We supply table tennis equipment to clubs and schools. Members want to train alone, so we need a machine that serves balls from one end of a table, collects the returns and serves them again.

1. Volume: 2,000 a year.
2. It works at the end of a standard table, 1,525 mm wide, with a top 12 to 30 mm thick and an apron 50 mm deep. It may cover no more than 80 mm of the playing surface, measured from the end.
3. It takes 40 mm balls, which run up to 40.6 mm, and holds at least 100.
4. It catches returns over the full table width, up to 550 mm above the surface.
5. Ball speed is adjustable from 4 to 20 m/s, and the rate from 30 to 90 balls a minute.
6. It gives topspin, backspin, sidespin to either side, and mixtures of these.
7. It aims from 15° down to 25° up. While running it spreads balls over at least 1.2 m of the far end line by itself.
8. The player sets speed and rate, starts and stops from the far end. Stop must work even if the electronics hang.
9. Mains 110 to 230 V, rated 50 W, with a standard C13 lead.
10. One person carries it: 12 kg at most. Packed away with leads unplugged, its frame fits a cupboard 1,300 mm high, 500 mm wide and 350 mm deep. Putting it on the same table again needs no tools.
11. It survives someone leaning on its outermost end with 80 N.
12. Fingers must not reach fast-moving parts from outside.
13. Use is indoors and dry.

The maker is a sheet-metal and moulding shop. It cannot pay for press tools for large panels, and it assembles by hand with ordinary tools.

The designer's answer:

**What the table and the ball ask for**

The returns arrive over 1,525 mm, yet the cupboard is 500 mm wide, so the catching part has to fold. The 80 N push then acts about 780 mm from the middle. That load settles the mounting.

A floor stand is the first idea. With a 10.3 kg machine (101 N) its foot must reach b to each side, where 80 × (0.78 − b) = 101 × b. That gives b = 0.34 m, a foot almost 0.7 m wide, which would need folding too. I hang the machine on the table instead. A hinged plate rests on top, reaching 72 mm in from the end, and two bent arms press up from below through pads 310 mm apart. The arms run 164 mm below the surface, well under the apron. The pads screw to suit tops from 12 to 30 mm.

In the worst case the push tips the machine about the plate's edge, 31 mm off centre. The opposite pad takes (80 × 749 − 101 × 31) / 186 = 305 N. At 160 mm from the sleeve that is 49 N m. A 12 mm bar has a section modulus of 170 mm³, so it sees 288 MPa, and about 354 MPa on the inside of its 24 mm bend. Mild steel would yield, so the arms are S355, whose 355 MPa leaves no margin. The sleeve welds and the plate need a load test with them.

**One wheel, and a head that rolls**

Two opposed wheels would give topspin and backspin without moving the head, but sidespin would still need it to roll. Two 2.5 A motors at 12 V also take 60 W, above the rating. I use one wheel against a rubber pad and roll the whole barrel about its axis. Speed and spin therefore rise together, which I accept.

The wheel is 57 mm across and stands 38 mm from the pad, so a ball is squeezed by 2 mm. A ball rolling on the pad leaves at half the rim speed. For 20 m/s the rim needs 40 m/s, or 13,400 rpm. The motor reaches 22,000 rpm, which leaves room for slip. The pad is short, so the squeeze acts over only about 22 mm of travel and the mean thrust is 0.0027 × 20² / (2 × 0.022) = 25 N. Whether the tread grips that well must be tested. Power is no concern: a ball carries away 0.9 J with its spin, and 90 a minute need 1.4 W, against a 25 W motor.

The hub is a thin aluminium cup with a polyurethane tread. It reaches over the motor's nose, so the front bearing lies 4 mm from the ball's plane. Slots let the motor move 1 mm toward the pad as the tread wears.

The barrel turns through 290° in a plain bore and is locked by a thumb screw. Even with all its estimated 0.35 kg at the wheel's 47 mm off the roll axis, the head asks for only 0.16 N m. At the groove's radius of 23.5 mm and a friction of 0.2, the screw needs only 34 N. Tilt runs from 20° down to 30° up. The head's 0.25 N m is held by a rubber washer that the knob clamps against the left cheek, with about 60 N at a friction of 0.5.

**Turning the column**

For the sweep I could turn only the head. That puts a servo and its wires above the table and a swivel in the balls' way. Instead the whole column turns, with the balls climbing inside its 44 mm bore, so a single two-core cable goes up. The column is 50 mm aluminium tube in two flanged acetal bushes. The bushes sit in steel shelves on the rear wall, which is the thickest sheet at 2.5 mm.

A servo with a 20 mm horn drives a 40 mm lever. It gives 0.6 N m lasting, so 1.2 N m at the column. Head and yoke have about 0.01 kg m²; reaching 150° a second in 0.1 s takes 0.26 N m.

**From the net to the column**

The net stands 201 mm behind the table's end, with a window for the head. Two folding steel troughs below it rise outward by 3.5°, so balls roll to a central sump. Each trough holds four rows of sixteen balls in one layer, 128 in both.

The sump's sheet floor falls to a feeder with a four-fingered acetal wheel. The balls' path has a radius of 42 mm, so fingers lie 66 mm apart along it: room for one ball but not two. At 7.5 to 22.5 rpm it feeds 30 to 90 balls a minute. A 60 rpm gear motor with a 2:1 spur pair can turn it at 30 rpm and gives 0.9 N m. About a dozen balls in the queue weigh 0.3 N, which asks for 0.013 N m. The rest is for friction, for pushing the leading ball past a check spring in the barrel, and for jams. The board cuts off at about 0.8 N m, or 19 N on a ball, backs the wheel off and tries again. Two coil springs on a hub in front of the wheel stir the sump so that balls don't bridge.

**What the shop makes**

A moulded centre box, 256 mm wide and 240 mm deep, would need a large tool for 2,000 a year. I make box, shelves and troughs from laser-cut and bent steel, 0.8 to 2.5 mm thick, with the box welded and powder coated. Moulding goes to small pieces whose shape earns it: feed housing, elbow, wheels, knobs, rod holders and control box. The platform, tilt body and motor plate are die-cast aluminium with drilled holes; the first two also get a machined bore. Barrel, column and wheel hub are turned. Motors, servo, supply, inlet, connectors and fasteners are bought.

**Wiring and stop**

Mains enters at the front wall, under the welded sump floor, which keeps balls off the supply. A latch in the control box holds the motor relay through a wire of its own. The stop key, or a pulled lead, drops the relay with no software between. No two plugs on the drive board are alike. The head's cable hangs in a loop, so that it can follow the roll, and a stop on the spin collar ends the roll.

**Assembly and service**

The box is welded first, then the plate and arms go on. Servo, feeder, bushes, lever and column follow, then the troughs, the yoke, the net with its rods, and the head. The electrics come up last on the base plate, and the rear cover closes the back. Six screws release the base, whose mains leads let it down by 100 mm. Four release the cover, and slots let it come off round the cables.

**Check against the brief**

- Table: met. The plate covers 72 mm. At a 12 mm top the pads keep 10 mm of thread.
- Balls: met. Ducts are 44 mm and the barrel 43 mm; the store holds over 100.
- Catching: partly missed. Troughs 1,560 mm across and a net top at 625 mm cover the width and height, but a ball can slip through the window beside the head. Slack netting from the window's tapes to the yoke must close it; that it sheds balls forward, keeps off the wheel and doesn't drag on the sweep or the head's cable has to be tried.
- Speed: to be tested at 20 m/s, and at 4 m/s, where the wheel must still pull the squeezed ball through at 2,700 rpm. Rate: met; it takes 22.5 rpm of the feeder's 30.
- Spin: partly missed. All four pure spins are there, but 70° of the circle is not, which loses some mixtures of backspin with one sidespin. The spin collar's fixed stop must become one that shifts along with it and allows a full turn; whether the cable's loop and the motor's clearance to the yoke permit that has to be checked.
- Aim: met, 20° down and 30° up. Sweep: met; 13° each way covers 1.37 m of the end line. Wide balls just behind the table's net are out of reach.
- Control: missed as drawn. The lead has to cover 2.74 m along the table and 0.21 m up, 2.95 m in all. At its present 3 m it gets to the far edge only when pulled taut, so it must become 4 m long, which leaves about a metre spare.
- Stop: met; the relay cuts the supply of all three motors even if the controller hangs.
- Power: not shown. 3.3 A at 12 V is 40 W, or 47 W from the mains at an assumed 85 per cent, without the drive board and control box, so the input must be measured. While the wheel runs up at 3 A it can briefly reach 54 W, above the rating; the board must hold feeder and sweep still meanwhile, which brings it to 42 W. The C14 inlet takes the C13 lead, and the supply must be ordered for 110 to 230 V.
- Mass: likely, but open. I planned with 10.3 kg; the drawn parts add up to about 11.2 kg, only 0.8 kg inside the limit of 12, so the first one must be weighed before release.
- Folded: met at about 1,145 × 425 × 305 mm, head straight.
- No tools: met on the same table. Another top thickness needs a spanner for the pad nuts.
- 80 N: open. The arms' bends have no margin, so they need a stronger steel or a thicker bar, and the machine is then to be tested as a whole.
- Fingers: missed. The guard covers the wheel's upper half and outer end, but below it a finger can reach the rim from in front and behind. At the muzzle, the wheel's axis is only 32 mm inside a 43 mm mouth. It needs a longer guard, and a barrel that runs on ahead of the wheel until no finger, a child's included, gets from the mouth to the rim, proved with test probes. Trial shots must show that the ball doesn't lose speed or spin by rubbing along the added length. None of the changes named in this list is drawn yet, and the machine can't be released without them.
- Volume and tooling: met; no large press or mould tool is needed, as the largest moulding is about 150 mm across. Once the frame is welded and the clinch fasteners are pressed into their sheets, the parts go together by hand with ordinary tools.
- Dry indoor use: met, with coated steel and unsealed bearings.

design.py (build123d, millimetres) builds the pieces and their assembly, and ends with product, the parts list, where each made piece names the folder of its shop programs. Its other words: bodies: what moves as one, the first standing still; joins: how the copies of a body hold; joints: a tree, each at 0 in the pose drawn; stops: copies that meet at the end of a range; loops: pins that close a linkage; couples: gears, screws, belts and cables; cables: drawn only; order: each copy with the way it comes from, and how far; show: about six seconds of the product at work; stands: false if it is held, hung or bolted down; mounted: what a wall, door or bench holds; slings: cloth or cord fast to two bodies; bends: pressed aside as the other moves; yearly: how many are made in a year; spec: the ratings, loads, sizes and flows of such a product; drives: what moves each axis; tools: tool points with their payload. Part 1 of 4:

FILE: design.py
"""Table-end table tennis robot with ball return: one launch wheel on a head that pans, tilts and rolls."""

import math
from functools import cache

from build123d import *


# Heights count from the playing surface, depths from the table's end.
BALL = 40
THIN, SHEET, KEEPER_T, BRACKET, WALL = 0.8, 1.2, 1.5, 2, 2.5  # steel sheet

# Centre box
BOX_HALF = 128
FRONT, REAR = 17, 192  # the faces of the two walls that look toward the player
BACK = REAR + WALL
BOTTOM = -240
FRONT_TOP = -14
FOOT_D, FOOT_H = 20, 5
TABLE = FOOT_H + SHEET - BOTTOM  # playing surface above the feet
DEPTH = REAR - FRONT - SHEET
MIDDLE = REAR - DEPTH / 2
FLANGE = 14
COVER_TOP, COVER_BACK = -66, REAR + 100
COVER_SCREWS = [(REAR - 11, z) for z in (-150, -215)]
BASE_SCREWS = [(s * (BOX_HALF - 8.5), MIDDLE + y) for s in (-1, 1) for y in (-60, 60)]
SILL_SCREWS, RAIL = [(s * 30, FRONT + 8.5) for s in (-1, 1)], (-138, 22)  # the cross rail's top and legs
FEET = [(s * 100, y) for s in (-1, 1) for y in (FRONT + 22, COVER_BACK - 20)]
SCOOP_TOP, SCOOP_KNEE, SCOOP_LOW, SCOOP_MOUTH = -85, -101, -226, (-72, -12)
SCOOP_GAP, FLANGE_TOP = 0.45, -135  # the scoop runs from wall to wall, over the side walls' flanges
WALL_GROMMET, WALL_GROMMET_D, COVER_GROMMETS = (98, -196), 20, [(42, REAR + 46), (-44, REAR + 14)]
DRAINS = [(-42 + 12 * k, REAR + 40) for k in (-1, 0, 1)]  # under the feeder

# Troughs
TROUGH_IN, TROUGH_OUT, TROUGH_LOW, TROUGH_SLOPE = 105, 780, -72, 3.5
TROUGH_LIP, TROUGH_LIP_FROM, HEM_FROM = 9.2, 135, 142
TIES, TIE_Y, TIE_LOOP = [151 + 114 * k for k in range(6)], REAR + 3.8, 6
STRAP_AT, STRAP_W, STRAP_T, STRAP_L, BUCKLE_BAR = (735, -17), 25, 1.2, 125, 3.2
PIVOT = (116, -14)
PIVOT_WASHER = (26, 1)
SHOULDER_D, PIVOT_SHOULDER, REAR_SHOULDER, NUT_SHANK = 6, 4, 6, 0.9
PIVOT_DISCS = 4  # disc springs in series under each rear pivot screw
TROUGH_FRONT, TROUGH_REAR = FRONT + SHEET + PIVOT_WASHER[1], REAR - PIVOT_WASHER[1]
TROUGH_REST, GUSSET_LOW = (152, 212), -125

# Table mount
HINGE_Y, HINGE_Z, HINGE_D, HINGE_HALF, HINGE_PIN = 3, 10.5, 20, 41.5, 8
PLATE_HALF, PLATE_NOSE, PLATE_NOSE_TOP, PAD_T = 31, -72, 12, 1.5
CRADLE_FRONT, CRADLE_KNEE, CRADLE_TOE, CRADLE_BACK, CRADLE_TOP = -10, -3.5, -4.5, 7.2, -3  # the plate's bed for the hinge pin, from the pin's axis
TAIL_GROOVE = (4, 1.2)  # width, and height of its roof above the pin's axis; it cores out the root of the plate's tail
SPINE_HALF, SPINE_LOW = PLATE_HALF + 1.2 + BRACKET, -234
SLEEVE_D, SLEEVE_WALL, SLEEVE_TOP, SLEEVE_L, SLEEVE_Y = 15, 1.4, -92, 44, 3
ARM_D, ARM_LOW, ARM_REACH, ARM_TIP, ARM_BEND = 12, -170, 160, -46, 24
ARM_SPLAY, ARM_PIN = 45, (3, 16)  # the pads stand 310 apart, against a load on a trough's end
TABLE_THICK = 25  # the pads are set for this top, and screw from 12 to 30

# Net and rods
NET_Y, TAPE_T, MESH_T = 201, 1, 0.5
TAPE_W, TAPE_IN, NET_LOW = 22, 95, 5
CROSS_TAPES = {"foot": (NET_LOW, 8), "sill": (82, 12), "brow": (254, 18), "stay": (325, 17)}  # lower edge, width
BROW_RISE = 14
MESH_PITCH, MESH_YARN, MESH_HEM, MESH_LAP = 13, 0.9, 8, 6
ROD_D, ROD_WALL, ROD_PIVOT, ROD_ANGLE, ROD_ARM, ROD_BEND, ROD_TAIL = 8, 1.5, (108, -52), 45, 200, 17, 8
HOLDER_IN, HOLDER_TOP, HOLDER_LOW, HOLDER_DEEP = 57, 4, -63, 24
HOLDER_SCREWS, HOLDER_PILOT = [(86, -13), (86, -51)], 10
HOLDER_WING, ROD_PLAY, ROD_POST, ROD_STOP_AT = (153, -16), 0.2, 9, 43
TAB_AT, TAB_W = (72, NET_Y + 7), 12
ROD_Y = BACK + HOLDER_DEEP + ROD_PLAY + ROD_D / 2
POCKET_BORE, ROD_CAP, ROD_RING = ROD_D + 0.1, 10, 3
POCKET_L = ROD_ARM - ROD_BEND - ROD_RING - ROD_CAP - 0.2
SIDE_X = TROUGH_OUT - THIN - MESH_T  # inner face of the side nets
ROD_X = SIDE_X - POCKET_BORE / 2 - TAPE_T
ROD_L = (ROD_X - ROD_PIVOT[0]) / math.cos(math.radians(ROD_ANGLE))
ROD_TOP = ROD_PIVOT[1] + ROD_L * math.sin(math.radians(ROD_ANGLE))
NET_TOP, NET_HALF = ROD_TOP + TAPE_W / 2, SIDE_X + 6
SIDE_RIVETS, SIDE_LOW, RIVET_WASHER = [(y, -10) for y in (50, 160)], -18, (9, 0.8)
HEM_HALF = 12  # the hem reaches as far below the trough's lip as above it
TAPE_RIVET = (TAPE_IN + TAPE_W / 2, NET_LOW + 4.5)

# Feeder
PATH_R, DUCT, HALF_DEEP, SHELL = 42, 44, 22, 2.5
FEED_Z, MOUTH = -168, 67
CHAMBER_R, INLET_R, INLET_SLOPE = PATH_R + DUCT / 2 + 0.4, 63.6, 8
LIP_FROM, LIP_TO, LIP_OFFSET, LIP_EDGE = 282, 95, 14, 1  # angles between which the lip stands; how far its edge is off centre; its thickness there
FINGER_COUNT, FINGER_R, FINGER_W, WHEEL_T, WHEEL_FRONT = 4, 52, 6, 4, 3
STIR_WIRE, STIR_L, STIR_PIN, STIR_PIN_IN = 1.6, 70, (5, 20), 8
STIR_D, STIR_SLANT, STIR_APART, STIR_CROSS, STIR_ANGLES = STIR_PIN[0] - 0.08 + 2 * STIR_WIRE, 26, 9, 25, (55, 235)  # the springs pass each other STIR_CROSS ahead of the wheel
STIR_HUB_D, STIR_HUB_T = 32, 9
GATE_PAD = (0, 11.5)  # on wheel and gear, clear of the bushes
FEED_POSTS = [(74 * math.cos(math.radians(a)), 74 * math.sin(math.radians(a))) for a in (130, 205, 305)] + [(74, 42)]
MODULE, GEAR_TEETH, PINION_TEETH, GEAR_FACE, GEAR_ANGLE = 1.5, 72, 36, 8, -25
PINION_FLANGE, PINION_AT = 1.2, 10.2  # along the motor's shaft
GEAR_CENTRES = MODULE * (GEAR_TEETH + PINION_TEETH) / 2
PLATE_AT, BOSS_FROM, BOSS_TO, GEAR_AT = 28, 12, 36, 39  # behind the wheel's middle
GEAR_PLATE_SCREWS = [(30 * math.cos(math.radians(a)), 30 * math.sin(math.radians(a))) for a in (100, 170)]
SHAFT_D, SHAFT_FLAT, SHAFT_ENDS, CLIP_AT, CLIP_T = 8, 2.5, (-11.5, 53), 50.2, 0.7
GEAR_MOTOR_HOLES = [(15.5 * math.cos(math.radians(a)), 15.5 * math.sin(math.radians(a)) - 7) for a in (30, 150, 270)]

# Column and pan drive
COLUMN_Y, COLUMN_D, COLUMN_WALL = 232, 50, 3
COLUMN_SEAT = 49.2  # turned at both ends, since extruded tube strays by 0.6
PAN = 8
SHELF_TOP, SHELF_LOW = -44, -95  # upper faces of the bearing shelves
BUSH_D, BUSH_L, BUSH_FLANGE = 56, 8, 3
PAN_RANGE, PAN_TABLE = 20.5, 13  # each way; the table's far corners lie at 14.4
LEVER_R, LINK_L, LINK_PIN, LINK_SHOULDER = 40, 66, 4, 2.5
SERVO_AT, HORN_R, HORN_TOP = (LINK_L, 20), 20, 17.4
SERVO_CASE, SERVO_END, SERVO_EARS = (40.4, 20), 10.1, (49.5, 10)  # standard-size servo
SERVO_MIDDLE, LINK_Z = SERVO_END - SERVO_CASE[0] / 2, SHELF_LOW + HORN_TOP
LEVER_SCREW, COLUMN_PAD = (180, LINK_Z - 10), COLUMN_D / 2 + 5.1  # angle and height; the seat of screws that end flush in the ball's way
SWEEP_KNOB = (-39, 217)

# Yoke
PLATFORM_D, PLATFORM_Z, PLATFORM_SKIRT, PLATFORM_DECK, PLATFORM_HUB = 114, 137, 11, 3, 23
PLATFORM_SCREWS, PLATFORM_SCREW_DOWN = (40, 140), 17
COLUMN_LOW, COLUMN_TOP = SHELF_LOW + BUSH_FLANGE - BUSH_L, PLATFORM_Z - PLATFORM_DECK
TILT_Z, AHEAD, TILT, TILT_RANGE = 195, 45, 14, (-20, 30)
CHEEK_IN, CHEEK_T, CHEEK_FOOT, CHEEK_SCREWS = 42.5, 8, 23, (-14, 14)
BOSS_D, BOSS_LEFT, BOSS_RIGHT, BOSS_PEGS = 43, 57, 72, [(0, -15), (0, 15)]
CHEEK_LUG = (14, 27)  # length, height above the tilt axis
KNOB_D, KNOB_L, KNOB_RIBS = 54, 19, 12
STOP_R, STOP_PIN, STOP_PIN_L, STOP_PIN_IN = 15, 5, 20, 13.5
ELBOW_FOOT, CLIP_SCREW = 33, (0, 45)
ELBOW_EARS = [(-AHEAD + (AHEAD + 28.5) * math.cos(math.radians(a)), TILT_Z - AHEAD + (AHEAD + 28.5) * math.sin(math.radians(a))) for a in (5, 50)]

# Head: lengths along the barrel count from the tilt axis
DRUM_D, DRUM_BACK, DRUM_FRONT, TRUNNION = 82, -3, 22, CHEEK_IN - 1
LOCK_ANGLE, GROOVE_AT, GROOVE_W, GROOVE_D, ROLL_RANGE = 50, 15, 4.2, 47, (-100, 190)
COLLAR_D, COLLAR_FRONT = 68, 31
INDEX_ANGLE, INDEX_W, INDEX_H = 108, 11, 2.5
BARREL_D, BARREL_BORE, BARREL_L, MUZZLE_D, MUZZLE_L = 49, 43, 104, 53, 8
BARREL_FROM, FLARE, TONGUE_HALF, TONGUE_T = 6, (1.4, 18), 6, 1.3  # the flared mouth takes the elbow's tongue
TONGUE_ROOT, TONGUE_TIP, TONGUE_CURL = 21, 1, 4  # behind the tilt axis; degrees downward
WINDOW = (40, 94, 30, 8)  # from, to, width, corner
WHEEL_AT, WHEEL_UP, WHEEL_D, WHEEL_W, WHEEL_GAP = 72, 47, 57, 16, 38
HUB_D, HUB_W, HUB_RIM, HUB_WEB = 51, 13, 1.5, 2
HUB_BOSS_D, HUB_BOSS_TO, HUB_SCREW_AT = 11, -13, -10
PAD_D, PAD_SEAT, PAD_STEM = 16, -22, 8
SPRING_AT, SPRING_ON, SPRING_T = 35.5, 26.5, 0.2
PLATE_R, PLATE_IN, PLATE_OUT, PLATE_WEB = 35.5, BARREL_D / 2, 30.5, 3
PLATE_SCREWS, PLATE_SEAT = [(x, -WHEEL_UP) for x in (-10, 16)], PLATE_OUT - 0.9
MOTOR_FACE, MOTOR_D, MOTOR_SHAFT, MOTOR_SCREWS = 6, 27.7, 3.175, [(-8, 0), (8, 0)]  # its front bearing lies inside the wheel
MOTOR_TAKE_UP = 1  # the motor slides this far toward the pad as the tread wears
GUARD_R, GUARD_END, GUARD_SCREWS = 33, -13, [(-34.2, 0), (34.2, 0)]
GUARD_BULGE, GUARD_EAR = (26, 3), (-30, -7.5)
HOOD_D, HOOD_END, HOOD_SCREWS = 54, 67, [(-21, 0), (21, 0)]
HANDLE_X, HANDLE_FROM, HANDLE_L, HANDLE_D, HANDLE_NECK = 3, -67, 42, 12, 8

# Electrics
SUPPLY_AT, SUPPLY_HOLES = (70, 127), [(x, y) for x in (-37, 37) for y in (-31, 31)]
INLET_AT, SOCKET_AT, EARTH_AT, FRAME_EARTH_AT = (85, -205), (-85, -208), (40, 52), (50, -174)
BOARD_AT, BOARD_SIZE, BOARD_T, STANDOFF = (-47, 84), (110, 70), 1.6, 8
BOARD_HOLES = [(s * (BOARD_SIZE[0] / 2 - 4.5), t * (BOARD_SIZE[1] / 2 - 4.5)) for s in (-1, 1) for t in (-1, 1)]
# Plugs of the drive board: place, turn, pins, pitch. No two are alike
PLUGS = {"supply": (46, -7, 90, 2, 3.96), "wheel": (31, 29, 0, 2, 3), "feed": (6, 29, 0, 2, 2.5), "sweep": (-16, 29, 0, 3, 2.5), "knob": (-34, 29, 0, 3, 2),
    "keys": (-30, -29, 0, 5, 2.5)}
CASE, CASE_WALL, CASE_SPLIT, CASE_TOP, CASE_AT = (70, 124), 2, 12, 25, (240, -100)
CASE_SCREWS = [(s * 26, t * 52) for s in (-1, 1) for t in (-1, 1)]
KEY_BOARD, KEY_BOARD_Z, KEY_LEAD = (62, 114), 13, 14.5
KEYS, KEY_D, KEY_WEB = [(s * 13, y) for y in (2, -17, -36) for s in (-1, 1)], 13, (17, 0.5)
DIGITS, DISPLAY = [(-13, 25), (13, 25)], (44, 18)

CUT = Mode.SUBTRACT


# Features that many pieces share

def polar(r, angle):
    return r * math.cos(math.radians(angle)), r * math.sin(math.radians(angle))


def level(z, up=1):
    """A sketch plane at height z; up=-1 is for features that grow downward, and is drawn mirrored in y."""
    return Plane((0, 0, z), (1, 0, 0), (0, 0, up))


def cylinder(d, start, end, at=((0, 0),), axis="z", draft=0, mode=Mode.ADD):
    """Bosses or holes along an axis, of diameter d at start, narrowing toward end by draft. at: the other two coordinates."""
    far = d - 2 * abs(end - start) * math.tan(math.radians(draft))
    solids = []
    for place in at:
        origin, along = list(place), [0, 0]
        origin.insert("xyz".index(axis), start)
        along.insert("xyz".index(axis), 1 if end > start else -1)
        plane = Plane(tuple(origin), z_dir=tuple(along))
        solids.append(Solid.make_cone(d / 2, far / 2, abs(end - start), plane) if draft else Solid.make_cylinder(d / 2, abs(end - start), plane))
    add(solids, mode=mode)


def hole(d, start, end, at=((0, 0),), axis="z", draft=0):
    cylinder(d, start, end, at, axis, draft, CUT)


def radial_hole(d, angle, z, outer, inner):
    add(Solid.make_cylinder(d / 2, outer - inner, Plane((*polar(inner, angle), z), (0, 0, 1), (*polar(1, angle), 0))), mode=CUT)


def block(x0, x1, y0, y1, z0, z1, mode=Mode.ADD):
    add(Solid.make_box(x1 - x0, y1 - y0, z1 - z0, Plane((x0, y0, z0))), mode=mode)


def prism(outline, start, end, draft=0, mode=Mode.ADD, on=Plane.XY):
    """Extrudes a sketch from height start to end; it narrows toward end by draft."""
    for face in outline.faces():
        face = on * Pos(0, 0, start) * face
        along = on.z_dir * (end - start)
        face = face if face.normal_at().dot(along) > 0 else -face
        add(Solid.extrude_taper(face, along, draft) if draft else Solid.extrude(face, along), mode=mode)


def turned(profile, mode=Mode.ADD, arc=360, start=0):
    """Revolves (r, z) corners about z; a third number rounds that corner."""
    with BuildSketch(Plane.XZ) as section:
        Polygon(*[p[:2] for p in profile], align=None)
        for p in profile:
            if len(p) == 3:
                fillet(section.vertices().sort_by_distance((p[0], p[1], 0))[0], p[2])
    add(Solid.revolve(section.sketch.face(), arc, Axis.Z).rotate(Axis.Z, start), mode=mode)


def plan(*corners):
    """A sketch through (x, y) corners; a third number rounds that corner."""
    with BuildSketch() as outline:
        Polygon(*[p[:2] for p in corners], align=None)
        for p in corners:
            if len(p) == 3:
                fillet(outline.vertices().sort_by_distance((p[0], p[1], 0))[0], p[2])
    return outline.sketch


def oblong(x0, x1, y0, y1, r):
    return plan((x0, y0, r), (x1, y0, r), (x1, y1, r), (x0, y1, r))


def folded(rails, t, r=None):
    """Bent sheet. rails: its two free edges and the fold lines between them, each from end to end, in the middle of the thickness."""
    rails = [(Vector(a), Vector(b)) for a, b in rails]
    radius, near = (r or t) + t / 2, rails[0]
    for before, rail, after in zip(rails, rails[1:], [*rails[2:], None]):
        axis = (rail[1] - rail[0]).normalized()
        square = lambda v: (v - axis * v.dot(axis)).normalized()
        into = square(rail[0] - before[0])
        out = square(after[0] - rail[0]) if after else into
        angle, half = into.get_angle(out), axis.cross(into) * (t / 2)
        setback = radius * math.tan(math.radians(angle / 2))
        far = [p - into * setback for p in rail]
        add(Solid.extrude(Face(Wire.make_polygon([p - half for p in (*near, far[1], far[0])])), half * 2))
        if after:
            centre = far[0] + (out - into * out.dot(into)).normalized() * radius
            edge = Face(Wire.make_polygon([far[0] - half, far[1] - half, far[1] + half, far[0] + half]))
            add(Solid.revolve(edge, angle, Axis(centre, into.cross(out))))
        near = [p + out * setback for p in rail]


def channel(section, axis, start, end, t, r=None):
    """Bent sheet of one section (the other two coordinates) along an axis."""
    k = "xyz".index(axis)
    folded([[(*p[:k], v, *p[k:]) for v in (start, end)] for p in section], t, r)


def bent_bar(corners, d, radius, wall=0):
    with BuildLine() as path:
        FilletPolyline(*corners, radius=radius)
    with BuildSketch(Plane(corners[0], z_dir=Vector(corners[1]) - Vector(corners[0]))) as section:
        Circle(d / 2)
        if wall:
            Circle(d / 2 - wall, mode=CUT)
    sweep(section.sketch, path.wire())


def hexagon(flats):
    with BuildSketch() as outline:
        RegularPolygon(flats / 2, 6, major_radius=False)
    return outline.sketch


def flatted(d, flat):
    """A D bore, with its flat toward +y."""
    with BuildSketch() as outline:
        Circle(d / 2)
        with Locations((0, flat + d / 2)):
            Rectangle(2 * d, d, mode=CUT)
    return outline.sketch


# Centre box: a spot-welded steel frame, drawn about the middle of the table's end

def inlet_floor(z):
    """Height of the feeder's floor, z ahead of the wheel: it falls inward, so that a ball rolls right into its pocket."""
    return z * math.tan(math.radians(INLET_SLOPE)) - CHAMBER_R


def inlet_window():
    """The sump opens on the feeder's whole face, as far as that lies above the scoop; a hand reaches the wheel through it."""
    low = FEED_Z + inlet_floor(COLUMN_Y - REAR)
    with BuildSketch() as window:
        with Locations((-PATH_R, FEED_Z)):
            Circle(INLET_R)
        Polygon((SCOOP_MOUTH[0] + 1, low), (SCOOP_MOUTH[1] - 2, low), (BOX_HALF - 4, SCOOP_KNEE), (3 - BOX_HALF, SCOOP_KNEE), align=None, mode=Mode.INTERSECT)
    return window.sketch


def trough_floor(x):
    """Height of the trough's underside."""
    return TROUGH_LOW + (x - TROUGH_IN) * math.tan(math.radians(TROUGH_SLOPE))


def trough_rests(face, t, inward):
    """A gusset at each side of a wall, whose flange carries the open trough under its corner"""
    mid, (near, far) = face + t / 2, TROUGH_REST
    for s in (-1, 1):
        rail = lambda y, below: [(s * x, y, trough_floor(x) - below / math.cos(math.radians(TROUGH_SLOPE))) for x in TROUGH_REST]
        folded([rail(mid, 12), rail(mid, t / 2), rail(mid + inward * 13, t / 2)], t)
        corners = [(BOX_HALF - 1, trough_floor(near) - 8), (near, trough_floor(near) - 8), (far, trough_floor(far) - 8), (far, trough_floor(far) - 14), (BOX_HALF - 1, GUSSET_LOW)]
        prism(plan(*[(s * x, z) for x, z in corners]), -face - t, -face, on=Plane.XZ)


def make_rear_wall():
    """The thickest sheet: the column stands on it."""
    mid, (kx, ky) = REAR + WALL / 2, SWEEP_KNOB
    with BuildPart() as wall:
        channel([(mid, BOTTOM), (mid, -WALL / 2), (NET_Y + 3, -WALL / 2)], "x", -HOLDER_IN + 1.5, HOLDER_IN - 1.5, WALL)
        block(-BOX_HALF, BOX_HALF, REAR, BACK, BOTTOM, -2 * WALL - 1.5)
        for s in (-1, 1):
            block(*sorted((s * (HOLDER_IN + 1), s * BOX_HALF)), REAR, BACK, -10, 0)
        trough_rests(REAR, WALL, -1)
        prism(plan((kx - 11, NET_Y), (kx + 11, NET_Y), (kx + 11, ky + 10, 9), (kx - 11, ky + 10, 9)), -WALL, 0)  # ear for the sweep knob
        hole(7.3, -5, 1, [SWEEP_KNOB])
        hole(2.8, -5, 1, [(kx + 7.8, ky)])  # the potentiometer's tab
        prism(inlet_window(), -BACK, -REAR, mode=CUT, on=Plane.XZ)
        through = lambda d, at: hole(d, REAR, BACK, at, "y")
        through(6.4, [(s * PIVOT[0], PIVOT[1]) for s in (-1, 1)])
        through(3.2, [(s * x, z) for s in (-1, 1) for x, z in HOLDER_SCREWS])
        through(5.4, [(x - PATH_R, z + FEED_Z) for x, z in FEED_POSTS])
        through(WALL_GROMMET_D, [WALL_GROMMET])
    return wall.part


def make_front_wall():
    mid, (px, pz), foot = FRONT + SHEET / 2, PIVOT, BOX_HALF - FLANGE - 2
    with BuildPart() as wall:
        block(-BOX_HALF, BOX_HALF, FRONT, FRONT + SHEET, BOTTOM + 4, FRONT_TOP - 4)
        channel([(mid, BOTTOM + 20), (mid, BOTTOM + SHEET / 2), (FRONT + FLANGE, BOTTOM + SHEET / 2)], "x", -foot, foot, SHEET)
        hole(2.7, BOTTOM, BOTTOM + SHEET, SILL_SCREWS)
        trough_rests(FRONT, SHEET, 1)
        for s in (-1, 1):
            channel([(mid, FRONT_TOP - 20), (mid, FRONT_TOP - SHEET / 2), (FRONT - 11, FRONT_TOP - SHEET / 2)], "x", *sorted((s * (SPINE_HALF + 3), s * (px - 14))), SHEET)
            prism(plan((s * (px - 11), pz - 10), (s * BOX_HALF, pz - 10), (s * BOX_HALF, pz + 7, 5), (s * (px - 11), pz + 7, 5)), -FRONT - SHEET, -FRONT, on=Plane.XZ)  # ears, low enough to lie wholly behind the table's edge
        through = lambda d, at: hole(d, FRONT - 1, FRONT + SHEET + 1, at, "y")
        through(6.4, [(s * px, pz) for s in (-1, 1)])
        through(16.2, [SOCKET_AT])
        through(4, [FRAME_EARTH_AT])  # the paint is masked round this stud
        x, z = INLET_AT
        prism(oblong(x - 13.75, x + 13.75, z - 23.75, z + 23.75, 2), -FRONT - 2, -FRONT + 1, mode=CUT, on=Plane.XZ)  # IEC 60320 C14 inlet
    return wall.part


def make_cross_rail():
    """With the front wall's foot, it takes the spine's moment to the side walls"""
    (top, leg), y = RAIL, FRONT + 1.5 * SHEET
    with BuildPart() as rail:
        channel([(y, top - leg), (y, top - SHEET / 2), (FRONT + SHEET + leg, top - SHEET / 2)], "x", FLANGE + 1 - BOX_HALF, BOX_HALF - FLANGE - 1, SHEET)
    return rail.part


def make_side_wall():
    x, y = BOX_HALF - SHEET / 2, DEPTH / 2 - SHEET / 2
    with BuildPart() as wall:
        channel([(BOX_HALF - FLANGE, BOTTOM + SHEET / 2), (x, BOTTOM + SHEET / 2), (x, TROUGH_LOW - 3)], "y", -y + 3.5, y - 3.5, SHEET)
        channel([(BOX_HALF - FLANGE, -y), (x, -y), (x, y), (BOX_HALF - FLANGE, y)], "z", BOTTOM + 5, FLANGE_TOP, SHEET)
        block(BOX_HALF - SHEET, BOX_HALF, -DEPTH / 2, DEPTH / 2, FLANGE_TOP + 2, TROUGH_LOW - 3)
        hole(2.7, BOTTOM - 1, BOTTOM + 2, [(bx, by - MIDDLE) for bx, by in BASE_SCREWS if bx > 0])
        hole(2.7, x - 1, x + 1, [(s * (cy - MIDDLE), cz) for s in (-1, 1) for cy, cz in COVER_SCREWS], "x")
        with BuildSketch(Plane.YZ.offset(x - 1)):  # vents
            with Locations((0, BOTTOM + 45)), GridLocations(10, 0, 11, 1):
                SlotOverall(40, 3, rotation=90)
        extrude(amount=2, mode=CUT)
    return wall.part


def scoop_flank(side):
    """The fold between the scoop's middle and one flank, from its top to the feeder's inlet."""
    x, mouth, start = side * (BOX_HALF - SHEET - THIN / 2), SCOOP_MOUTH[side > 0], 0.15
    return (x + (mouth - x) * start, FRONT + SHEET + SCOOP_GAP, SCOOP_KNEE + (SCOOP_LOW - SCOOP_KNEE) * start), (mouth, REAR - SCOOP_GAP, SCOOP_LOW)


def scoop_rim(side, z):
    return [(side * (BOX_HALF - SHEET - THIN / 2), y, z) for _, y, _ in scoop_flank(side)]


def make_scoop():
    """The sump's floor falls from three sides to the feeder's inlet. Welded to all four walls, it roofs the electrics"""
    with BuildPart() as scoop:
        folded([scoop_rim(-1, SCOOP_TOP), scoop_rim(-1, SCOOP_KNEE), scoop_flank(-1), scoop_flank(1), scoop_rim(1, SCOOP_KNEE), scoop_rim(1, SCOOP_TOP)], THIN)
    return scoop.part


def make_spine():
    """The channel that hangs the box on the table; its tongue stops the table plate."""
    x, y = SPINE_HALF - BRACKET / 2, FRONT - BRACKET / 2
    with BuildPart() as spine:
        channel([(-x, 0), (-x, y), (x, y), (x, 0)], "z", SPINE_LOW, -4, BRACKET)
        block(-20, 20, FRONT - BRACKET, FRONT, -10, HINGE_Z)
        with BuildSketch(mode=Mode.PRIVATE) as cheek:
            with Locations((HINGE_Y, HINGE_Z)):
                Circle(HINGE_D / 2)
            Polygon((0, -10), (10.5, -10), (10.5, HINGE_Z), (0, HINGE_Z), align=None)
            add(plan((2, SLEEVE_TOP + 14), (-12, SLEEVE_TOP + 10, 3), (-12, ARM_LOW - 10, 3), (2, ARM_LOW - 24)))
        for s in (-1, 1):
            prism(cheek.sketch, s * (SPINE_HALF - BRACKET), s * SPINE_HALF, on=Plane.YZ)
        hole(HINGE_PIN + 0.2, -SPINE_HALF, SPINE_HALF, [(HINGE_Y, HINGE_Z)], "x")
    return spine.part


def make_arm_sleeve():
    with BuildPart() as sleeve:
        cylinder(SLEEVE_D, -SLEEVE_L, 0)
        hole(SLEEVE_D - 2 * SLEEVE_WALL, -SLEEVE_L, 0)
    return sleeve.part


SHELF_HALF, SHELF_WEB = BUSH_D / 2 + 7, BACK + BRACKET / 2 - COLUMN_Y


def make_upper_shelf():
    """Carries the column's upper bush"""
    half, z = SHELF_HALF, SHELF_TOP - BRACKET / 2
    with BuildPart() as shelf:
        channel([(SHELF_WEB, COVER_TOP), (SHELF_WEB, z), (0, z)], "x", -half, half, BRACKET)
        prism(plan((-half, -5), (half, -5), (half, half, 30), (-half, half, 30)), SHELF_TOP - BRACKET, SHELF_TOP)
        hole(BUSH_D, SHELF_TOP - BRACKET, SHELF_TOP)
    return shelf.part


def servo_screws():
    return [(SERVO_MIDDLE + s * SERVO_EARS[0] / 2, t * SERVO_EARS[1] / 2) for s in (-1, 1) for t in (-1, 1)]


def make_lower_shelf():
    """Carries the column's lower bush and the sweep servo"""
    half, low, (cx, cy), (long, wide) = SHELF_HALF, SHELF_LOW - BRACKET, SERVO_AT, SERVO_CASE
    with BuildPart() as shelf:
        channel([(SHELF_WEB, COVER_TOP - 4), (SHELF_WEB, low + BRACKET / 2), (0, low + BRACKET / 2)], "x", -half, cx + 20, BRACKET)
        prism(plan((-half, -5), (cx + 20, -5), (cx + 20, cy + 23, 8), (cx - 24, cy + 23, 10), (cx - 40, half), (-half, half, 20)), low, SHELF_LOW)
        hole(BUSH_D, low, SHELF_LOW)
        prism(Pos(cx, cy + SERVO_MIDDLE) * oblong(-wide / 2 - 0.4, wide / 2 + 0.4, -long / 2 - 0.4, long / 2 + 0.4, 1), low, SHELF_LOW, mode=CUT)
        hole(2.8, low, SHELF_LOW, [(cx - y, cy + x) for x, y in servo_screws()])
    return shelf.part


def supply_screws():
    return [(SUPPLY_AT[0] + y, SUPPLY_AT[1] - x) for x, y in SUPPLY_HOLES]


def board_screws():
    return [(BOARD_AT[0] + x, BOARD_AT[1] + y) for x, y in BOARD_HOLES]


def make_base_plate():
    with BuildPart() as plate:
        prism(oblong(-BOX_HALF, BOX_HALF, FRONT, COVER_BACK, 3), -SHEET, 0)
        for d, at in ((4, BASE_SCREWS + SILL_SCREWS), (3.5, supply_screws()), (4.2, board_screws()), (4, [EARTH_AT]), (5, DRAINS)):
            hole(d, -SHEET, 0, at)
    return plate.part


def make_rear_cover():
    """Shuts in the gears and the sweep linkage"""
    x, y, top = BOX_HALF + THIN / 2, COVER_BACK - THIN / 2, COVER_TOP - THIN / 2
    with BuildPart() as cover:
        channel([(-x, REAR - 20), (-x, y), (x, y), (x, REAR - 20)], "z", BOTTOM + 0.3, COVER_TOP - 2.5, THIN)
        channel([(y, COVER_TOP - 20), (y, top), (BACK + BRACKET + 0.5, top)], "x", -BOX_HALF + 1.8, BOX_HALF - 1.8, THIN)
        block(-x - 1, x + 1, REAR - 21, BACK + 1, GUSSET_LOW - 2, COVER_TOP, CUT)
        prism(plan((-31, REAR), (31, REAR), (31, COLUMN_Y + 31, 30), (-31, COLUMN_Y + 31, 30)), top - 1, top + 1, mode=CUT)
        hole(8, top - 1, top + 1, COVER_GROMMETS)
        (ax, ay), (bx, by) = COVER_GROMMETS  # slots let the cover come off the cables
        block(0, ax, ay - 2.2, ay + 2.2, top - 1, top + 1, CUT)
        block(bx - 1.7, bx + 1.7, REAR, by, top - 1, top + 1, CUT)
        hole(4, -x - 1, x + 1, COVER_SCREWS, "x")
        with BuildSketch(Plane.XZ.offset(-y - 1)):  # vents
            with Locations((85, -150)), GridLocations(9, 60, 7, 2):
                SlotOverall(45, 3, rotation=90)
        extrude(amount=2, mode=CUT)
    return cover.part


@cache
def make_right_trough():
    front, rear, ends = TROUGH_FRONT + THIN / 2, TROUGH_REAR - THIN / 2, (TROUGH_IN, TROUGH_OUT - 2)
    floor = lambda x: trough_floor(x) + THIN / 2 / math.cos(math.radians(TROUGH_SLOPE))
    flat, sloped = lambda y, z: [(x, y, z) for x in ends], lambda y: [(x, y, floor(x)) for x in ends]
    across = lambda x, z: [(x, y, z) for y in (front + 2, rear - 2)]
    end, (px, pz) = TROUGH_OUT - THIN / 2, PIVOT
    with BuildPart() as trough:
        folded([flat(front - 12, FRONT_TOP - THIN / 2), flat(front, FRONT_TOP - THIN / 2), sloped(front), sloped(rear), flat(rear, -THIN / 2), flat(rear + TROUGH_LIP, -THIN / 2)], THIN)
        folded([across(end - 30, floor(end - 30)), across(end, floor(end)), across(end, 0)], THIN)
        block(TROUGH_IN - 1, TROUGH_LIP_FROM, rear - 2, rear + 20, -2 * THIN - 0.4, 1, CUT)
        block(TROUGH_IN - 1, TROUGH_LIP_FROM, front - 20, front + 2, FRONT_TOP - 2 * THIN - 0.4, 0, CUT)
        block(TROUGH_IN - 1, HEM_FROM, rear + TROUGH_LIP - 2.2, rear + 20, -3, 1, CUT)  # passes the tape's rivet when folded
        hole(3, -THIN, 0, [(x, TIE_Y) for x in TIES])
        hole(3.1, rear - 1, rear + 1, [STRAP_AT], "y")
        prism(plan((px - 10, pz - 10), (px + 12, pz - 10), (px + 12, pz + 7, 5), (px - 10, pz + 7, 5)), -TROUGH_FRONT - THIN, -TROUGH_FRONT, on=Plane.XZ)
        hole(SHOULDER_D + 0.3, FRONT, REAR, [PIVOT], "y")
        hole(3.1, end - 1, end + 1, SIDE_RIVETS, "x")
    return trough.part


def make_left_trough():
    with BuildPart() as trough:
        add(mirror(make_right_trough(), Plane.YZ, mode=Mode.PRIVATE))
    return trough.part


# Table mount

def plate_side(inset):
    """The table plate from the side, about its hinge: a wedge that runs into the hinge's barrel."""
    r, low, nose = HINGE_D / 2 - inset, PAD_T - HINGE_Z - inset, PLATE_NOSE - HINGE_Y
    with BuildSketch() as side:
        Polygon((nose - 1, low), (0, low), (0, r), (-9, r), (-12, r - 3), (nose - 1, PLATE_NOSE_TOP - HINGE_Z - inset), align=None)
        Circle(r)
        if not inset:
            Polygon((0, 0), (FRONT - HINGE_Y, 0), (FRONT - HINGE_Y - 0.1, 3), (6.4, 7.6), align=None)  # tail that bears on the spine's tongue
            with Locations((0, low - 5)):
                Rectangle(40, 10, mode=CUT)
            (width, depth), y = TAIL_GROOVE, CRADLE_BACK
            add(plan((y - 0.2, low), (y + width + 0.2, low), (y + width, depth, 1.9), (y, depth, 1.9)), mode=CUT)
    return side.sketch


def cradle_side(inset):
    """The front of the hinge pin's cradle from the side; it slants back under the pin"""
    front, low = CRADLE_FRONT + inset, PAD_T - HINGE_Z - 1
    return plan((front - 0.3, 12), (front, CRADLE_KNEE, 4), (CRADLE_TOE + inset, low), (21, low), (21, 12))


def make_table_plate():
    """The hinge pin lies in a cradle across the plate's whole width, and the ribs run into it"""
    low, nose, wall = PAD_T - HINGE_Z, PLATE_NOSE - HINGE_Y, 3.5
    outline = lambda i: plan((-PLATE_HALF + i, nose + i, 9 - i), (PLATE_HALF - i, nose + i, 9 - i), (PLATE_HALF - i, 20), (-PLATE_HALF + i, 20))
    with BuildPart() as room:
        prism(outline(wall), low - 1, 12, 0.7)
        prism(cradle_side(0), -PLATE_HALF, PLATE_HALF, mode=CUT, on=Plane.YZ)
        fillet(room.edges().filter_by_position(Axis.Y, CRADLE_FRONT - 1, 0).filter_by_position(Axis.Z, low, 11).filter_by(lambda e: abs(e.center().X) > wall), 2.5)
        prism(plate_side(wall), -PLATE_HALF, PLATE_HALF, mode=Mode.INTERSECT, on=Plane.YZ)
        for x in (-10, 10):
            add(Solid.make_wedge(2.2, 20, -nose, 0.25, 0, 1.95, -nose, Plane((x - 1.1, nose, 10), (1, 0, 0), (0, 1, 0))), mode=CUT)  # ribs
    slope = math.degrees(math.atan2(HINGE_Z + HINGE_D / 2 - 3 - PLATE_NOSE_TOP, -11 - nose))
    face = Plane((0, nose - 1, PLATE_NOSE_TOP - HINGE_Z)).rotated((slope, 0, 0))
    with BuildPart() as plate:
        prism(outline(0), low, 12, 0.7)
        prism(plate_side(0), -PLATE_HALF - 1, PLATE_HALF + 1, mode=Mode.INTERSECT, on=Plane.YZ)
        add(room.part, mode=CUT)
        prism(oblong(-27.5, 27.5, 5, 59, 1.5), 1, -0.6, 12, CUT, face)  # recess for the label
        prism(oblong(-27, 27, -7.5, 3.5, 5.4), HINGE_D / 2 + 1, CRADLE_TOP, 1, CUT)  # slot over the pin
        hole(HINGE_PIN + 0.2, -PLATE_HALF - 1, PLATE_HALF + 1, axis="x")
    return plate.part


def make_table_pad():
    with BuildPart() as pad:
        prism(oblong(-PLATE_HALF + 0.5, PLATE_HALF - 0.5, PLATE_NOSE - HINGE_Y + 0.5, -HINGE_Y - 1, 8.5), 0, PAD_T)
    return pad.part


HINGE_ENDS, HINGE_CLIPS = (-40, 40), (-SPINE_HALF - 0.3 - CLIP_T, SPINE_HALF + 0.3)


def grooved_bar(d, ends, clips):
    """Bright bar, h9, with grooves for DIN 6799 clips of size 6."""
    r, (a, b) = d / 2, ends
    grooves = [p for z in clips for p in ((r, z - 0.025), (3, z - 0.025), (3, z + CLIP_T + 0.025), (r, z + CLIP_T + 0.025))]
    turned([(0, a), (r - 0.5, a), (r, a + 0.5), *grooves, (r, b - 0.5), (r - 0.5, b), (0, b)])


def make_hinge_pin():
    """The whole robot hangs on it; its clips lie under the caps"""
    with BuildPart() as pin:
        grooved_bar(HINGE_PIN, HINGE_ENDS, HINGE_CLIPS)
    return pin.part


def make_hinge_cap():
    r, length, bore = HINGE_D / 2, HINGE_HALF - SPINE_HALF - 0.2, HINGE_PIN / 2 - 0.04
    with BuildPart() as cap:
        turned([(0, length), (r - 0.1, length, 0.8), (r, 0), (r - 1.6, 0), (r - 1.7, length - 1.3), (bore + 2.1, length - 1.3), (bore + 2, 1.2), (bore + 0.4, 1.2),
            (bore + 0.03, 1.7), (bore - 0.02, length - 1.3), (0, length - 1.3)])
    return cap.part


def arm_corners():
    return [(0, 0, 8), (0, 0, ARM_LOW - SLEEVE_TOP), (0, -ARM_REACH, ARM_LOW - SLEEVE_TOP), (0, -ARM_REACH, ARM_TIP - SLEEVE_TOP)]


ARM_TAP = 31
ARM_PINS = [(ARM_PIN[0] / 2, 0), (-SLEEVE_L - ARM_PIN[0] / 2 - 0.5, 90)]  # height and angle; the lower pin lies in the bent bar's neutral plane


def make_arm():
    """Reaches under the apron and presses up on the table top; two cross pins keep it in its sleeve"""
    tip = ARM_TIP - SLEEVE_TOP
    with BuildPart() as arm:
        bent_bar(arm_corners(), ARM_D, ARM_BEND)
        hole(6, tip, tip - ARM_TAP, [(0, -ARM_REACH)])
        hole(5, tip, tip - ARM_TAP - 3, [(0, -ARM_REACH)])
        for z, angle in ARM_PINS:
            radial_hole(ARM_PIN[0], 90 + angle, z, ARM_D, -ARM_D)
    return arm.part


# Net

ROD_STOPS = [tuple(Vector(*ROD_PIVOT) + polar(ROD_STOP_AT, a) + polar(ROD_D / 2 + ROD_POST / 2, a + side))[:2] for a, side in ((ROD_ANGLE, -90), (90, 90))]
KEEPER_AT = -HOLDER_DEEP - ROD_D - 2 * ROD_PLAY


def holder_outline(inset):
    """Its wing, behind the trough, carries the open rod's stop."""
    (x, y), r, slant = HOLDER_WING, 5 - inset, inset * math.tan(math.radians(22.5))
    return plan((HOLDER_IN + inset, HOLDER_LOW + inset, r), (BOX_HALF - slant, HOLDER_LOW + inset, r), (x - inset, HOLDER_LOW + x - BOX_HALF + slant, r), (x - inset, y - inset, r),
        (BOX_HALF - inset, y - inset, 2 + inset), (BOX_HALF - inset, HOLDER_TOP - inset, r), (HOLDER_IN + inset, HOLDER_TOP - inset, r))


TAB_Z = HOLDER_TOP - (TAB_AT[1] - BACK) * math.tan(math.radians(1))


@cache
def rod_holder_moulding(hand):
    """Drawn as seen from the player, with z = 0 on the rear wall's back. It carries a rod's pivot and stops, and the foot of a net tape."""
    wall, fin, (x, y) = 3, BACK - NET_Y, TAPE_RIVET
    with BuildPart() as holder:
        prism(holder_outline(0), 0, -HOLDER_DEEP, 1)
        prism(holder_outline(wall), 0, wall - HOLDER_DEEP, 1, CUT)
        cylinder(6.6, wall - HOLDER_DEEP, 0, HOLDER_SCREWS, draft=0.55)
        hole(2.4, 0, -HOLDER_PILOT, HOLDER_SCREWS, draft=0.55)
        hole(3.8, -HOLDER_DEEP, -HOLDER_PILOT, HOLDER_SCREWS, draft=0.55)
        cylinder(9, wall - HOLDER_DEEP, 8 - HOLDER_DEEP, [ROD_PIVOT], draft=1)
        hole(4.05, -HOLDER_DEEP, 9 - HOLDER_DEEP, [ROD_PIVOT], draft=0.55)
        cylinder(ROD_POST + 0.08, -HOLDER_DEEP, KEEPER_AT, ROD_STOPS, draft=0.55)
        hole(2.5, KEEPER_AT, 1 - HOLDER_DEEP, ROD_STOPS, draft=0.55)
        prism(plan((x - 4.5, HOLDER_TOP - 2), (x + 4.5, HOLDER_TOP - 2), (x + 4.5, y + 4.5, 3), (x - 4.5, y + 4.5, 3)), fin, fin - 2.5)
        prism(plan((x - 4.5, HOLDER_TOP - 2), (x + 4.5, HOLDER_TOP - 2), (x + 4.5, HOLDER_TOP + 0.3), (x - 4.5, HOLDER_TOP + 0.3)), fin, 0, 1)
        hole(3.1, fin, fin - 2.5, [TAPE_RIVET])
        prism(oblong(TAB_AT[0] - 3, TAB_AT[0] + 3, HOLDER_TOP - 5.6, HOLDER_TOP - 1, 1), wall - HOLDER_DEEP, BACK - TAB_AT[1] + 4, 1)  # rib for the net tab's screw
    return holder.part if hand > 0 else holder.part.mirror(Plane.YZ)


def make_right_rod_holder():
    with BuildPart() as holder:
        add(rod_holder_moulding(1))
        hole(2.4, HOLDER_TOP, HOLDER_TOP - 8, [(TAB_AT[0], BACK - TAB_AT[1])], "y")
    return holder.part


def make_left_rod_holder():
    with BuildPart() as holder:
        add(mirror(make_right_rod_holder(), Plane.YZ, mode=Mode.PRIVATE))
    return holder.part


def make_rod_keeper():
    """Screwed on the two stops, it holds the rod against the holder so that the pivot screw bears no moment"""
    (x, y), (ax, ay), (bx, by) = ROD_PIVOT, *ROD_STOPS
    with BuildPart() as keeper:
        prism(plan((bx - 7, y - 10, 4), (x + 10, y - 10, 10), (ax + 13, ay + 1, 6), (bx + 4, by + 7, 6), (bx - 7, by + 7, 4)), 0, KEEPER_T)
        hole(4.2, 0, KEEPER_T, [ROD_PIVOT])
        hole(3.2, 0, KEEPER_T, ROD_STOPS)
    return keeper.part


def rod_corners():
    return [(-ROD_TAIL, 0, 0), (ROD_L, 0, 0), (ROD_L, -ROD_ARM, 0)]


def make_net_rod():
    """Its top turns toward the player and carries the side net; it comes off with its keeper for the carton"""
    with BuildPart() as rod:
        bent_bar(rod_corners(), ROD_D, ROD_BEND, ROD_WALL)
        hole(4.2, -ROD_D, ROD_D, axis="y")
    return rod.part


def make_rod_pocket():
    with BuildPart() as pocket:
        cylinder(POCKET_BORE + 2 * TAPE_T, 0, POCKET_L)
        hole(POCKET_BORE, 0, POCKET_L)
    return pocket.part


def mesh(x0, x1, y0, y1, hems, punched=(), skirt=()):
    """A panel of knitted netting with plain hems (left, right, below, above), at which the eyes are cut in half. punched: (x, y, diameter); skirt: corners of a flap below."""
    left, right, low, high = x0 + hems[0], x1 - hems[1], y0 + hems[2], y1 - hems[3]
    columns, rows = (round(2 * size / MESH_PITCH) for size in (right - left, high - low))
    reach = 1 - math.sqrt(2) * MESH_YARN / MESH_PITCH
    corners = lambda i, j: [(left + (right - left) * u / columns, low + (high - low) * v / rows) for u,
        v in ((i - reach, j), (i, j + reach), (i + reach, j), (i, j - reach)) if 0 <= u <= columns and 0 <= v <= rows]
    eyes = [corners(i, j) for i in range(columns + 1) for j in range(rows + 1) if (i + j) % 2]
    holes = [Wire.make_polygon(eye) for eye in eyes if len(eye) > 2] + [Wire.make_circle(d / 2, Plane((x, y, 0))) for x, y, d in punched]
    with BuildPart() as panel:
        extrude(Face(Wire.make_polygon([(x0, y0), *skirt, (x1, y0), (x1, y1), (x0, y1)]), holes), MESH_T, dir=(0, 0, -1), clean=False)
    return panel.part


HEM_FLAP = [(HEM_FROM, NET_LOW), (HEM_FROM, -HEM_HALF), (SIDE_X - TAPE_T, -HEM_HALF), (SIDE_X - TAPE_T, NET_LOW)]
TIE_HOLES = [(x, z) for x in TIES for z in (0.5, -TIE_LOOP - 0.5)]


def make_wing_net():
    return mesh(TAPE_IN + TAPE_W - MESH_LAP, NET_HALF, NET_LOW, NET_TOP, (MESH_LAP, MESH_HEM, 3, TAPE_W),
        [(ROD_X, ROD_TOP, POCKET_BORE + 2 * TAPE_T), *((*p, 3) for p in TIE_HOLES)], HEM_FLAP)


def make_upper_net():
    return mesh(-TAPE_IN - MESH_LAP, TAPE_IN + MESH_LAP, CROSS_TAPES["brow"][0] + BROW_RISE, NET_TOP, (MESH_LAP, MESH_LAP, 3, TAPE_W))


def make_lower_net():
    return mesh(-TAPE_IN - MESH_LAP, TAPE_IN + MESH_LAP, NET_LOW, sum(CROSS_TAPES["sill"]), (MESH_LAP, MESH_LAP, 2, MESH_LAP))


def make_side_net():
    return mesh(TROUGH_FRONT + 6, NET_Y, SIDE_LOW, ROD_TOP + 5, (MESH_HEM, MESH_HEM, -SIDE_LOW, MESH_HEM), [(*p, 3.1) for p in SIDE_RIVETS])


def make_upright_tape():
    with BuildPart() as tape:
        block(-TAPE_W / 2, TAPE_W / 2, NET_LOW, NET_TOP, 0, TAPE_T)
        hole(3.1, 0, TAPE_T, [(0, TAPE_RIVET[1])])
    return tape.part


def make_cross_tape(name):
    with BuildPart() as tape:
        block(-TAPE_IN, TAPE_IN, CROSS_TAPES[name][0], sum(CROSS_TAPES[name]), 0, TAPE_T)
    return tape.part


def make_foot_tape():
    return make_cross_tape("foot")


def make_sill_tape():
    return make_cross_tape("sill")


def make_stay_tape():
    return make_cross_tape("stay")


def make_brow_tape():
    low, width = CROSS_TAPES["brow"]
    with BuildPart() as tape:
        with BuildSketch():
            with BuildLine():
                for y in (low, low + width):
                    ThreePointArc((-TAPE_IN, y), (0, y + BROW_RISE), (TAPE_IN, y))
                for x in (-TAPE_IN, TAPE_IN):
                    Line((x, low), (x, low + width))
            make_face()
        extrude(amount=TAPE_T, dir=(0, 0, 1))
    return tape.part


def make_top_tape():
    with BuildPart() as tape:
        block(-NET_HALF, NET_HALF, NET_TOP - TAPE_W, NET_TOP, 0, TAPE_T)
        hole(POCKET_BORE + 2 * TAPE_T, 0, TAPE_T, [(s * ROD_X, ROD_TOP) for s in (-1, 1)])
    return tape.part


def make_hem_tape():
    """Binds a wing's lower edge, and is tied to the trough's lip, so that the net leads every ball into the trough."""
    start, end = TAPE_IN + TAPE_W, SIDE_X - TAPE_T
    with BuildPart() as tape:
        prism(plan((start, NET_LOW), *HEM_FLAP[:3], (end, HEM_HALF), (start, HEM_HALF)), 0, TAPE_T)
        hole(3, 0, TAPE_T, TIE_HOLES)
    return tape.part


def make_side_tape():
    """Takes the side net's rivets"""
    with BuildPart() as tape:
        block(TROUGH_FRONT + 6, TROUGH_REAR - 3, SIDE_LOW, -2, 0, TAPE_T)
        hole(3.1, 0, TAPE_T, SIDE_RIVETS)
    return tape.part


def make_net_tab():
    """Holds the lower net's foot down on a rod holder."""
    with BuildPart() as tab:
        block(-TAB_W / 2, TAB_W / 2, NET_Y - TAPE_T - TAB_AT[1], TAB_W / 2, 0, TAPE_T)
        hole(3.1, 0, TAPE_T)
    return tab.part


def make_strap():
    """It swivels on its rivet; the two buckle together behind the folded rods, and hold rods and troughs shut"""
    inner, outer = BUCKLE_BAR / 2, BUCKLE_BAR / 2 + STRAP_T
    with BuildPart() as strap:
        with BuildSketch(Plane.YZ):
            Polygon((0, 10), (0, -STRAP_L), (2 * outer, -STRAP_L), (2 * STRAP_T, 12 - STRAP_L), (2 * STRAP_T, 32 - STRAP_L), (STRAP_T, 32 - STRAP_L), (STRAP_T, 10), align=None)
            with Locations((outer, -STRAP_L)):
                Circle(outer)
                Circle(inner, mode=CUT)
            Polygon((STRAP_T, -STRAP_L), (STRAP_T + BUCKLE_BAR, -STRAP_L), (STRAP_T, 12 - STRAP_L), align=None, mode=CUT)
        extrude(amount=STRAP_W / 2, both=True)
        hole(3.1, 0, STRAP_T, axis="y")
    return strap.part


# Feeder: drawn about the feed axis, with z toward the player

def duct_outline(grow, top):
    r = PATH_R + DUCT / 2 + grow
    with BuildSketch() as outline:
        Circle(r)
        Polygon((PATH_R - DUCT / 2 - grow, 0), (r, 0), (r, top), (PATH_R - DUCT / 2 - grow, top), align=None)
    return outline.sketch

def housing_half(side):
    """The ball's way round the wheel and up to the column."""
    prism(duct_outline(SHELL + 0.4, MOUTH), 0, side * (HALF_DEEP + SHELL), 1)
    for x, y in FEED_POSTS:
        inward = math.degrees(math.atan2(y, x)) if x < PATH_R + DUCT / 2 else 0
        prism(Pos(x, y) * Rot(0, 0, inward) * plan((-8, -5.5), (5.5, -5.5, 5.4), (5.5, 5.5, 5.4), (-8, 5.5)), 0, side * 3)
    prism(duct_outline(0.4, MOUTH + 5), 0, side * HALF_DEEP, 1, CUT)


def stripper(low):
    """The wall beside the fingers that strips the ball off them."""
    x = PATH_R - DUCT / 2
    return plan((x - 2.3, low), (x, low), (x, 62), (x - 2.3, 62))


LIP_CENTRE, LIP_R, STRIPPER_LOW = polar(LIP_OFFSET, LIP_FROM), INLET_R + 0.5 - LIP_OFFSET, 22


def lip_outline():
    """The lip grows out of the chamber's wall along the ball's way, so a ball that is half in meets no edge across it: it is eased in, or out."""
    far, low = CHAMBER_R + 20, inlet_floor(COLUMN_Y - BACK) + 1
    with BuildSketch() as lip:
        Polygon((0, 0), (0, low), (far, low), (far, far), polar(far, LIP_TO), align=None)
        with Locations(LIP_CENTRE):
            Circle(LIP_R, mode=CUT)
        add(stripper(STRIPPER_LOW))
        Circle(CHAMBER_R + 0.6, mode=Mode.INTERSECT)
    return lip.sketch


def under_floor(below):
    """All that lies further below the sloping floor than this."""
    wall, low = COLUMN_Y - BACK, -CHAMBER_R - 9
    with BuildPart(mode=Mode.PRIVATE) as wedge:
        prism(plan((low, 0), (inlet_floor(0) - below, 0), (inlet_floor(wall) - below, wall), (low, wall)), -32, 32, on=Plane.YZ)
    return wedge.part


def make_front_housing():
    wall, face, taper = COLUMN_Y - BACK, HALF_DEEP + SHELL, math.tan(math.radians(1))
    with BuildPart() as inlet:
        cylinder(2 * CHAMBER_R, 0, wall, draft=1)
        prism(lip_outline(), HALF_DEEP, wall, mode=CUT)
    with BuildPart() as bevel:
        add(Solid.make_cone(LIP_R, LIP_R + 4.5, SHELL - LIP_EDGE, Plane((*LIP_CENTRE, HALF_DEEP + LIP_EDGE))))
        cylinder(2 * INLET_R - 0.6, HALF_DEEP, face, mode=Mode.INTERSECT)
    with BuildPart() as housing:
        housing_half(1)
        cylinder(2 * (CHAMBER_R + SHELL - face * taper), face, wall, draft=1)  # the inlet's collar
        add(inlet.part, mode=CUT)
        add(Solid.make_cone(INLET_R - 0.3, INLET_R - 0.3 + (wall - face) * taper, wall - face, level(face)), mode=CUT)
        add(bevel.part, mode=CUT)
        prism(stripper(STRIPPER_LOW), HALF_DEEP, WHEEL_FRONT + 1.5, 0.5)
        with BuildPart():  # the floor
            cylinder(2 * CHAMBER_R + SHELL, 0, wall, draft=1)
            add(under_floor(0), mode=Mode.INTERSECT)
        add(under_floor(SHELL + 0.1), mode=CUT)
        cylinder(10, 3, wall, FEED_POSTS, draft=0.7)
        hole(5.4, 0, wall, FEED_POSTS, draft=0.65)
    return housing.part


def rear_housing_moulding():
    with BuildPart() as housing:
        housing_half(-1)
        prism(stripper(10), -HALF_DEEP, WHEEL_FRONT - WHEEL_T - 1.5, 0.5)
        hole(4.5, -3, 0, FEED_POSTS)
        cylinder(18, -HALF_DEEP, -BOSS_FROM, draft=1)
        cylinder(18, -HALF_DEEP - SHELL, -BOSS_TO, draft=0.6)
        cylinder(7, -HALF_DEEP, -HALF_DEEP + 8, GEAR_PLATE_SCREWS, draft=1)
        cylinder(7, -HALF_DEEP - SHELL, -PLATE_AT, GEAR_PLATE_SCREWS, draft=2)
        cylinder(20.5, -HALF_DEEP - SHELL, -PLATE_AT, draft=2)
        hole(2.8, -PLATE_AT, -PLATE_AT + 10, GEAR_PLATE_SCREWS, draft=0.55)
        hole(11.6, -BOSS_FROM, -BOSS_TO, draft=0.55)
    return housing.part


BUSH_SEAT = 11.97


def make_rear_housing():
    with BuildPart() as housing:
        add(rear_housing_moulding())
        hole(BUSH_SEAT, -BOSS_TO, -BOSS_FROM)  # both sintered bushes, in line
    return housing.part


def make_gear_plate():
    """Drawn from behind, with x toward the motor."""
    screws = [(Rot(180, 0, 0) * Rot(0, 0, -GEAR_ANGLE) * Pos(*p)).position for p in GEAR_PLATE_SCREWS]
    with BuildPart() as plate:
        prism(plan((-38, -38, 12), (GEAR_CENTRES + 29, -22, 18), (GEAR_CENTRES + 29, 22, 18), (-38, 22, 12)), 0, BRACKET)
        hole(18.2, 0, BRACKET)
        hole(4, 0, BRACKET, [(p.X, p.Y) for p in screws])
        hole(12.3, 0, BRACKET, [(GEAR_CENTRES, 0)])
        hole(3.4, 0, BRACKET, [(GEAR_CENTRES - y, x) for x, y in GEAR_MOTOR_HOLES])
    return plate.part


def make_delivery_wheel():
    """The pocket between two fingers takes one ball, and is too short for a second to start in."""
    hub, back, tip = PATH_R - BALL / 2 - 1, WHEEL_FRONT - WHEEL_T, FINGER_W / 2 - 0.5
    with BuildPart() as wheel:
        with BuildSketch(level(back)):
            Circle(hub)
            with BuildSketch(mode=Mode.PRIVATE) as finger:
                with BuildLine():
                    Polyline((hub - 9, -FINGER_W - 9), (hub - 9, 0), (FINGER_R - tip, 0))
                    ThreePointArc((FINGER_R - tip, 0), (FINGER_R, -tip), (FINGER_R - tip, -2 * tip))
                    ThreePointArc((FINGER_R - tip, -2 * tip), (34, -FINGER_W - 3), (hub - 9, -FINGER_W - 9))
                make_face()
            with PolarLocations(0, FINGER_COUNT):
                add(finger.sketch)
        extrude(amount=WHEEL_T, dir=(0, 0, 1))
        cylinder(14.4, back, 2.2 - BOSS_FROM, draft=1)
        cylinder(3.8, back, 2.2 - BOSS_FROM, [GATE_PAD], draft=1)
        prism(Rot(0, 0, 180) * flatted(SHAFT_D + 0.3, SHAFT_FLAT + 0.15), WHEEL_FRONT, 2.2 - BOSS_FROM, 0.55, CUT)
    return wheel.part


def stirrer_seats():
    """Where the two pins leave the hub's face, each with z along its spring."""
    face = WHEEL_FRONT + STIR_HUB_T
    return [Rot(0, 0, a) * Pos(STIR_APART / 2, (face - STIR_CROSS) * math.tan(math.radians(STIR_SLANT)), face) * Rot(-STIR_SLANT, 0, 0) for a in STIR_ANGLES]


def make_stirrer_hub():
    """Set on the shaft's flat, it keeps the wheel on. Its springs cross, and their tips sweep the sump in a ring of 60 mm."""
    r, back, face = STIR_HUB_D / 2, WHEEL_FRONT, WHEEL_FRONT + STIR_HUB_T
    with BuildPart() as hub:
        turned([(SHAFT_D / 2, back), (r - 0.4, back), (r, back + 0.4), (r, face - 1.5), (r - 1.5, face), (SHAFT_D / 2, face)])
        radial_hole(4, 270, (back + face) / 2 - 0.5, r + 1, 0)
        for place in stirrer_seats():
            add(Solid.make_cylinder(STIR_PIN[0] / 2, 2 * STIR_HUB_T, Plane(place).offset(-1.6 * STIR_HUB_T)), mode=CUT)
    return hub.part


@cache
def make_stirring_spring():
    """Close wound, and twisted on to its pin. A newton bends its tip 16 mm; the whole heap weighs 1.7 N."""
    with BuildPart() as spring:
        cylinder(STIR_D, 0, STIR_L)
        hole(STIR_D - 2 * STIR_WIRE, 0, STIR_L)
    return spring.part


def make_feed_shaft():
    with BuildPart() as shaft:
        grooved_bar(SHAFT_D, SHAFT_ENDS, [CLIP_AT])
        block(-5, 5, SHAFT_FLAT, 5, SHAFT_ENDS[0], BOSS_FROM - 2, CUT)
        block(-5, 5, SHAFT_FLAT, 5, BOSS_TO + 2, SHAFT_ENDS[1], CUT)
    return shaft.part
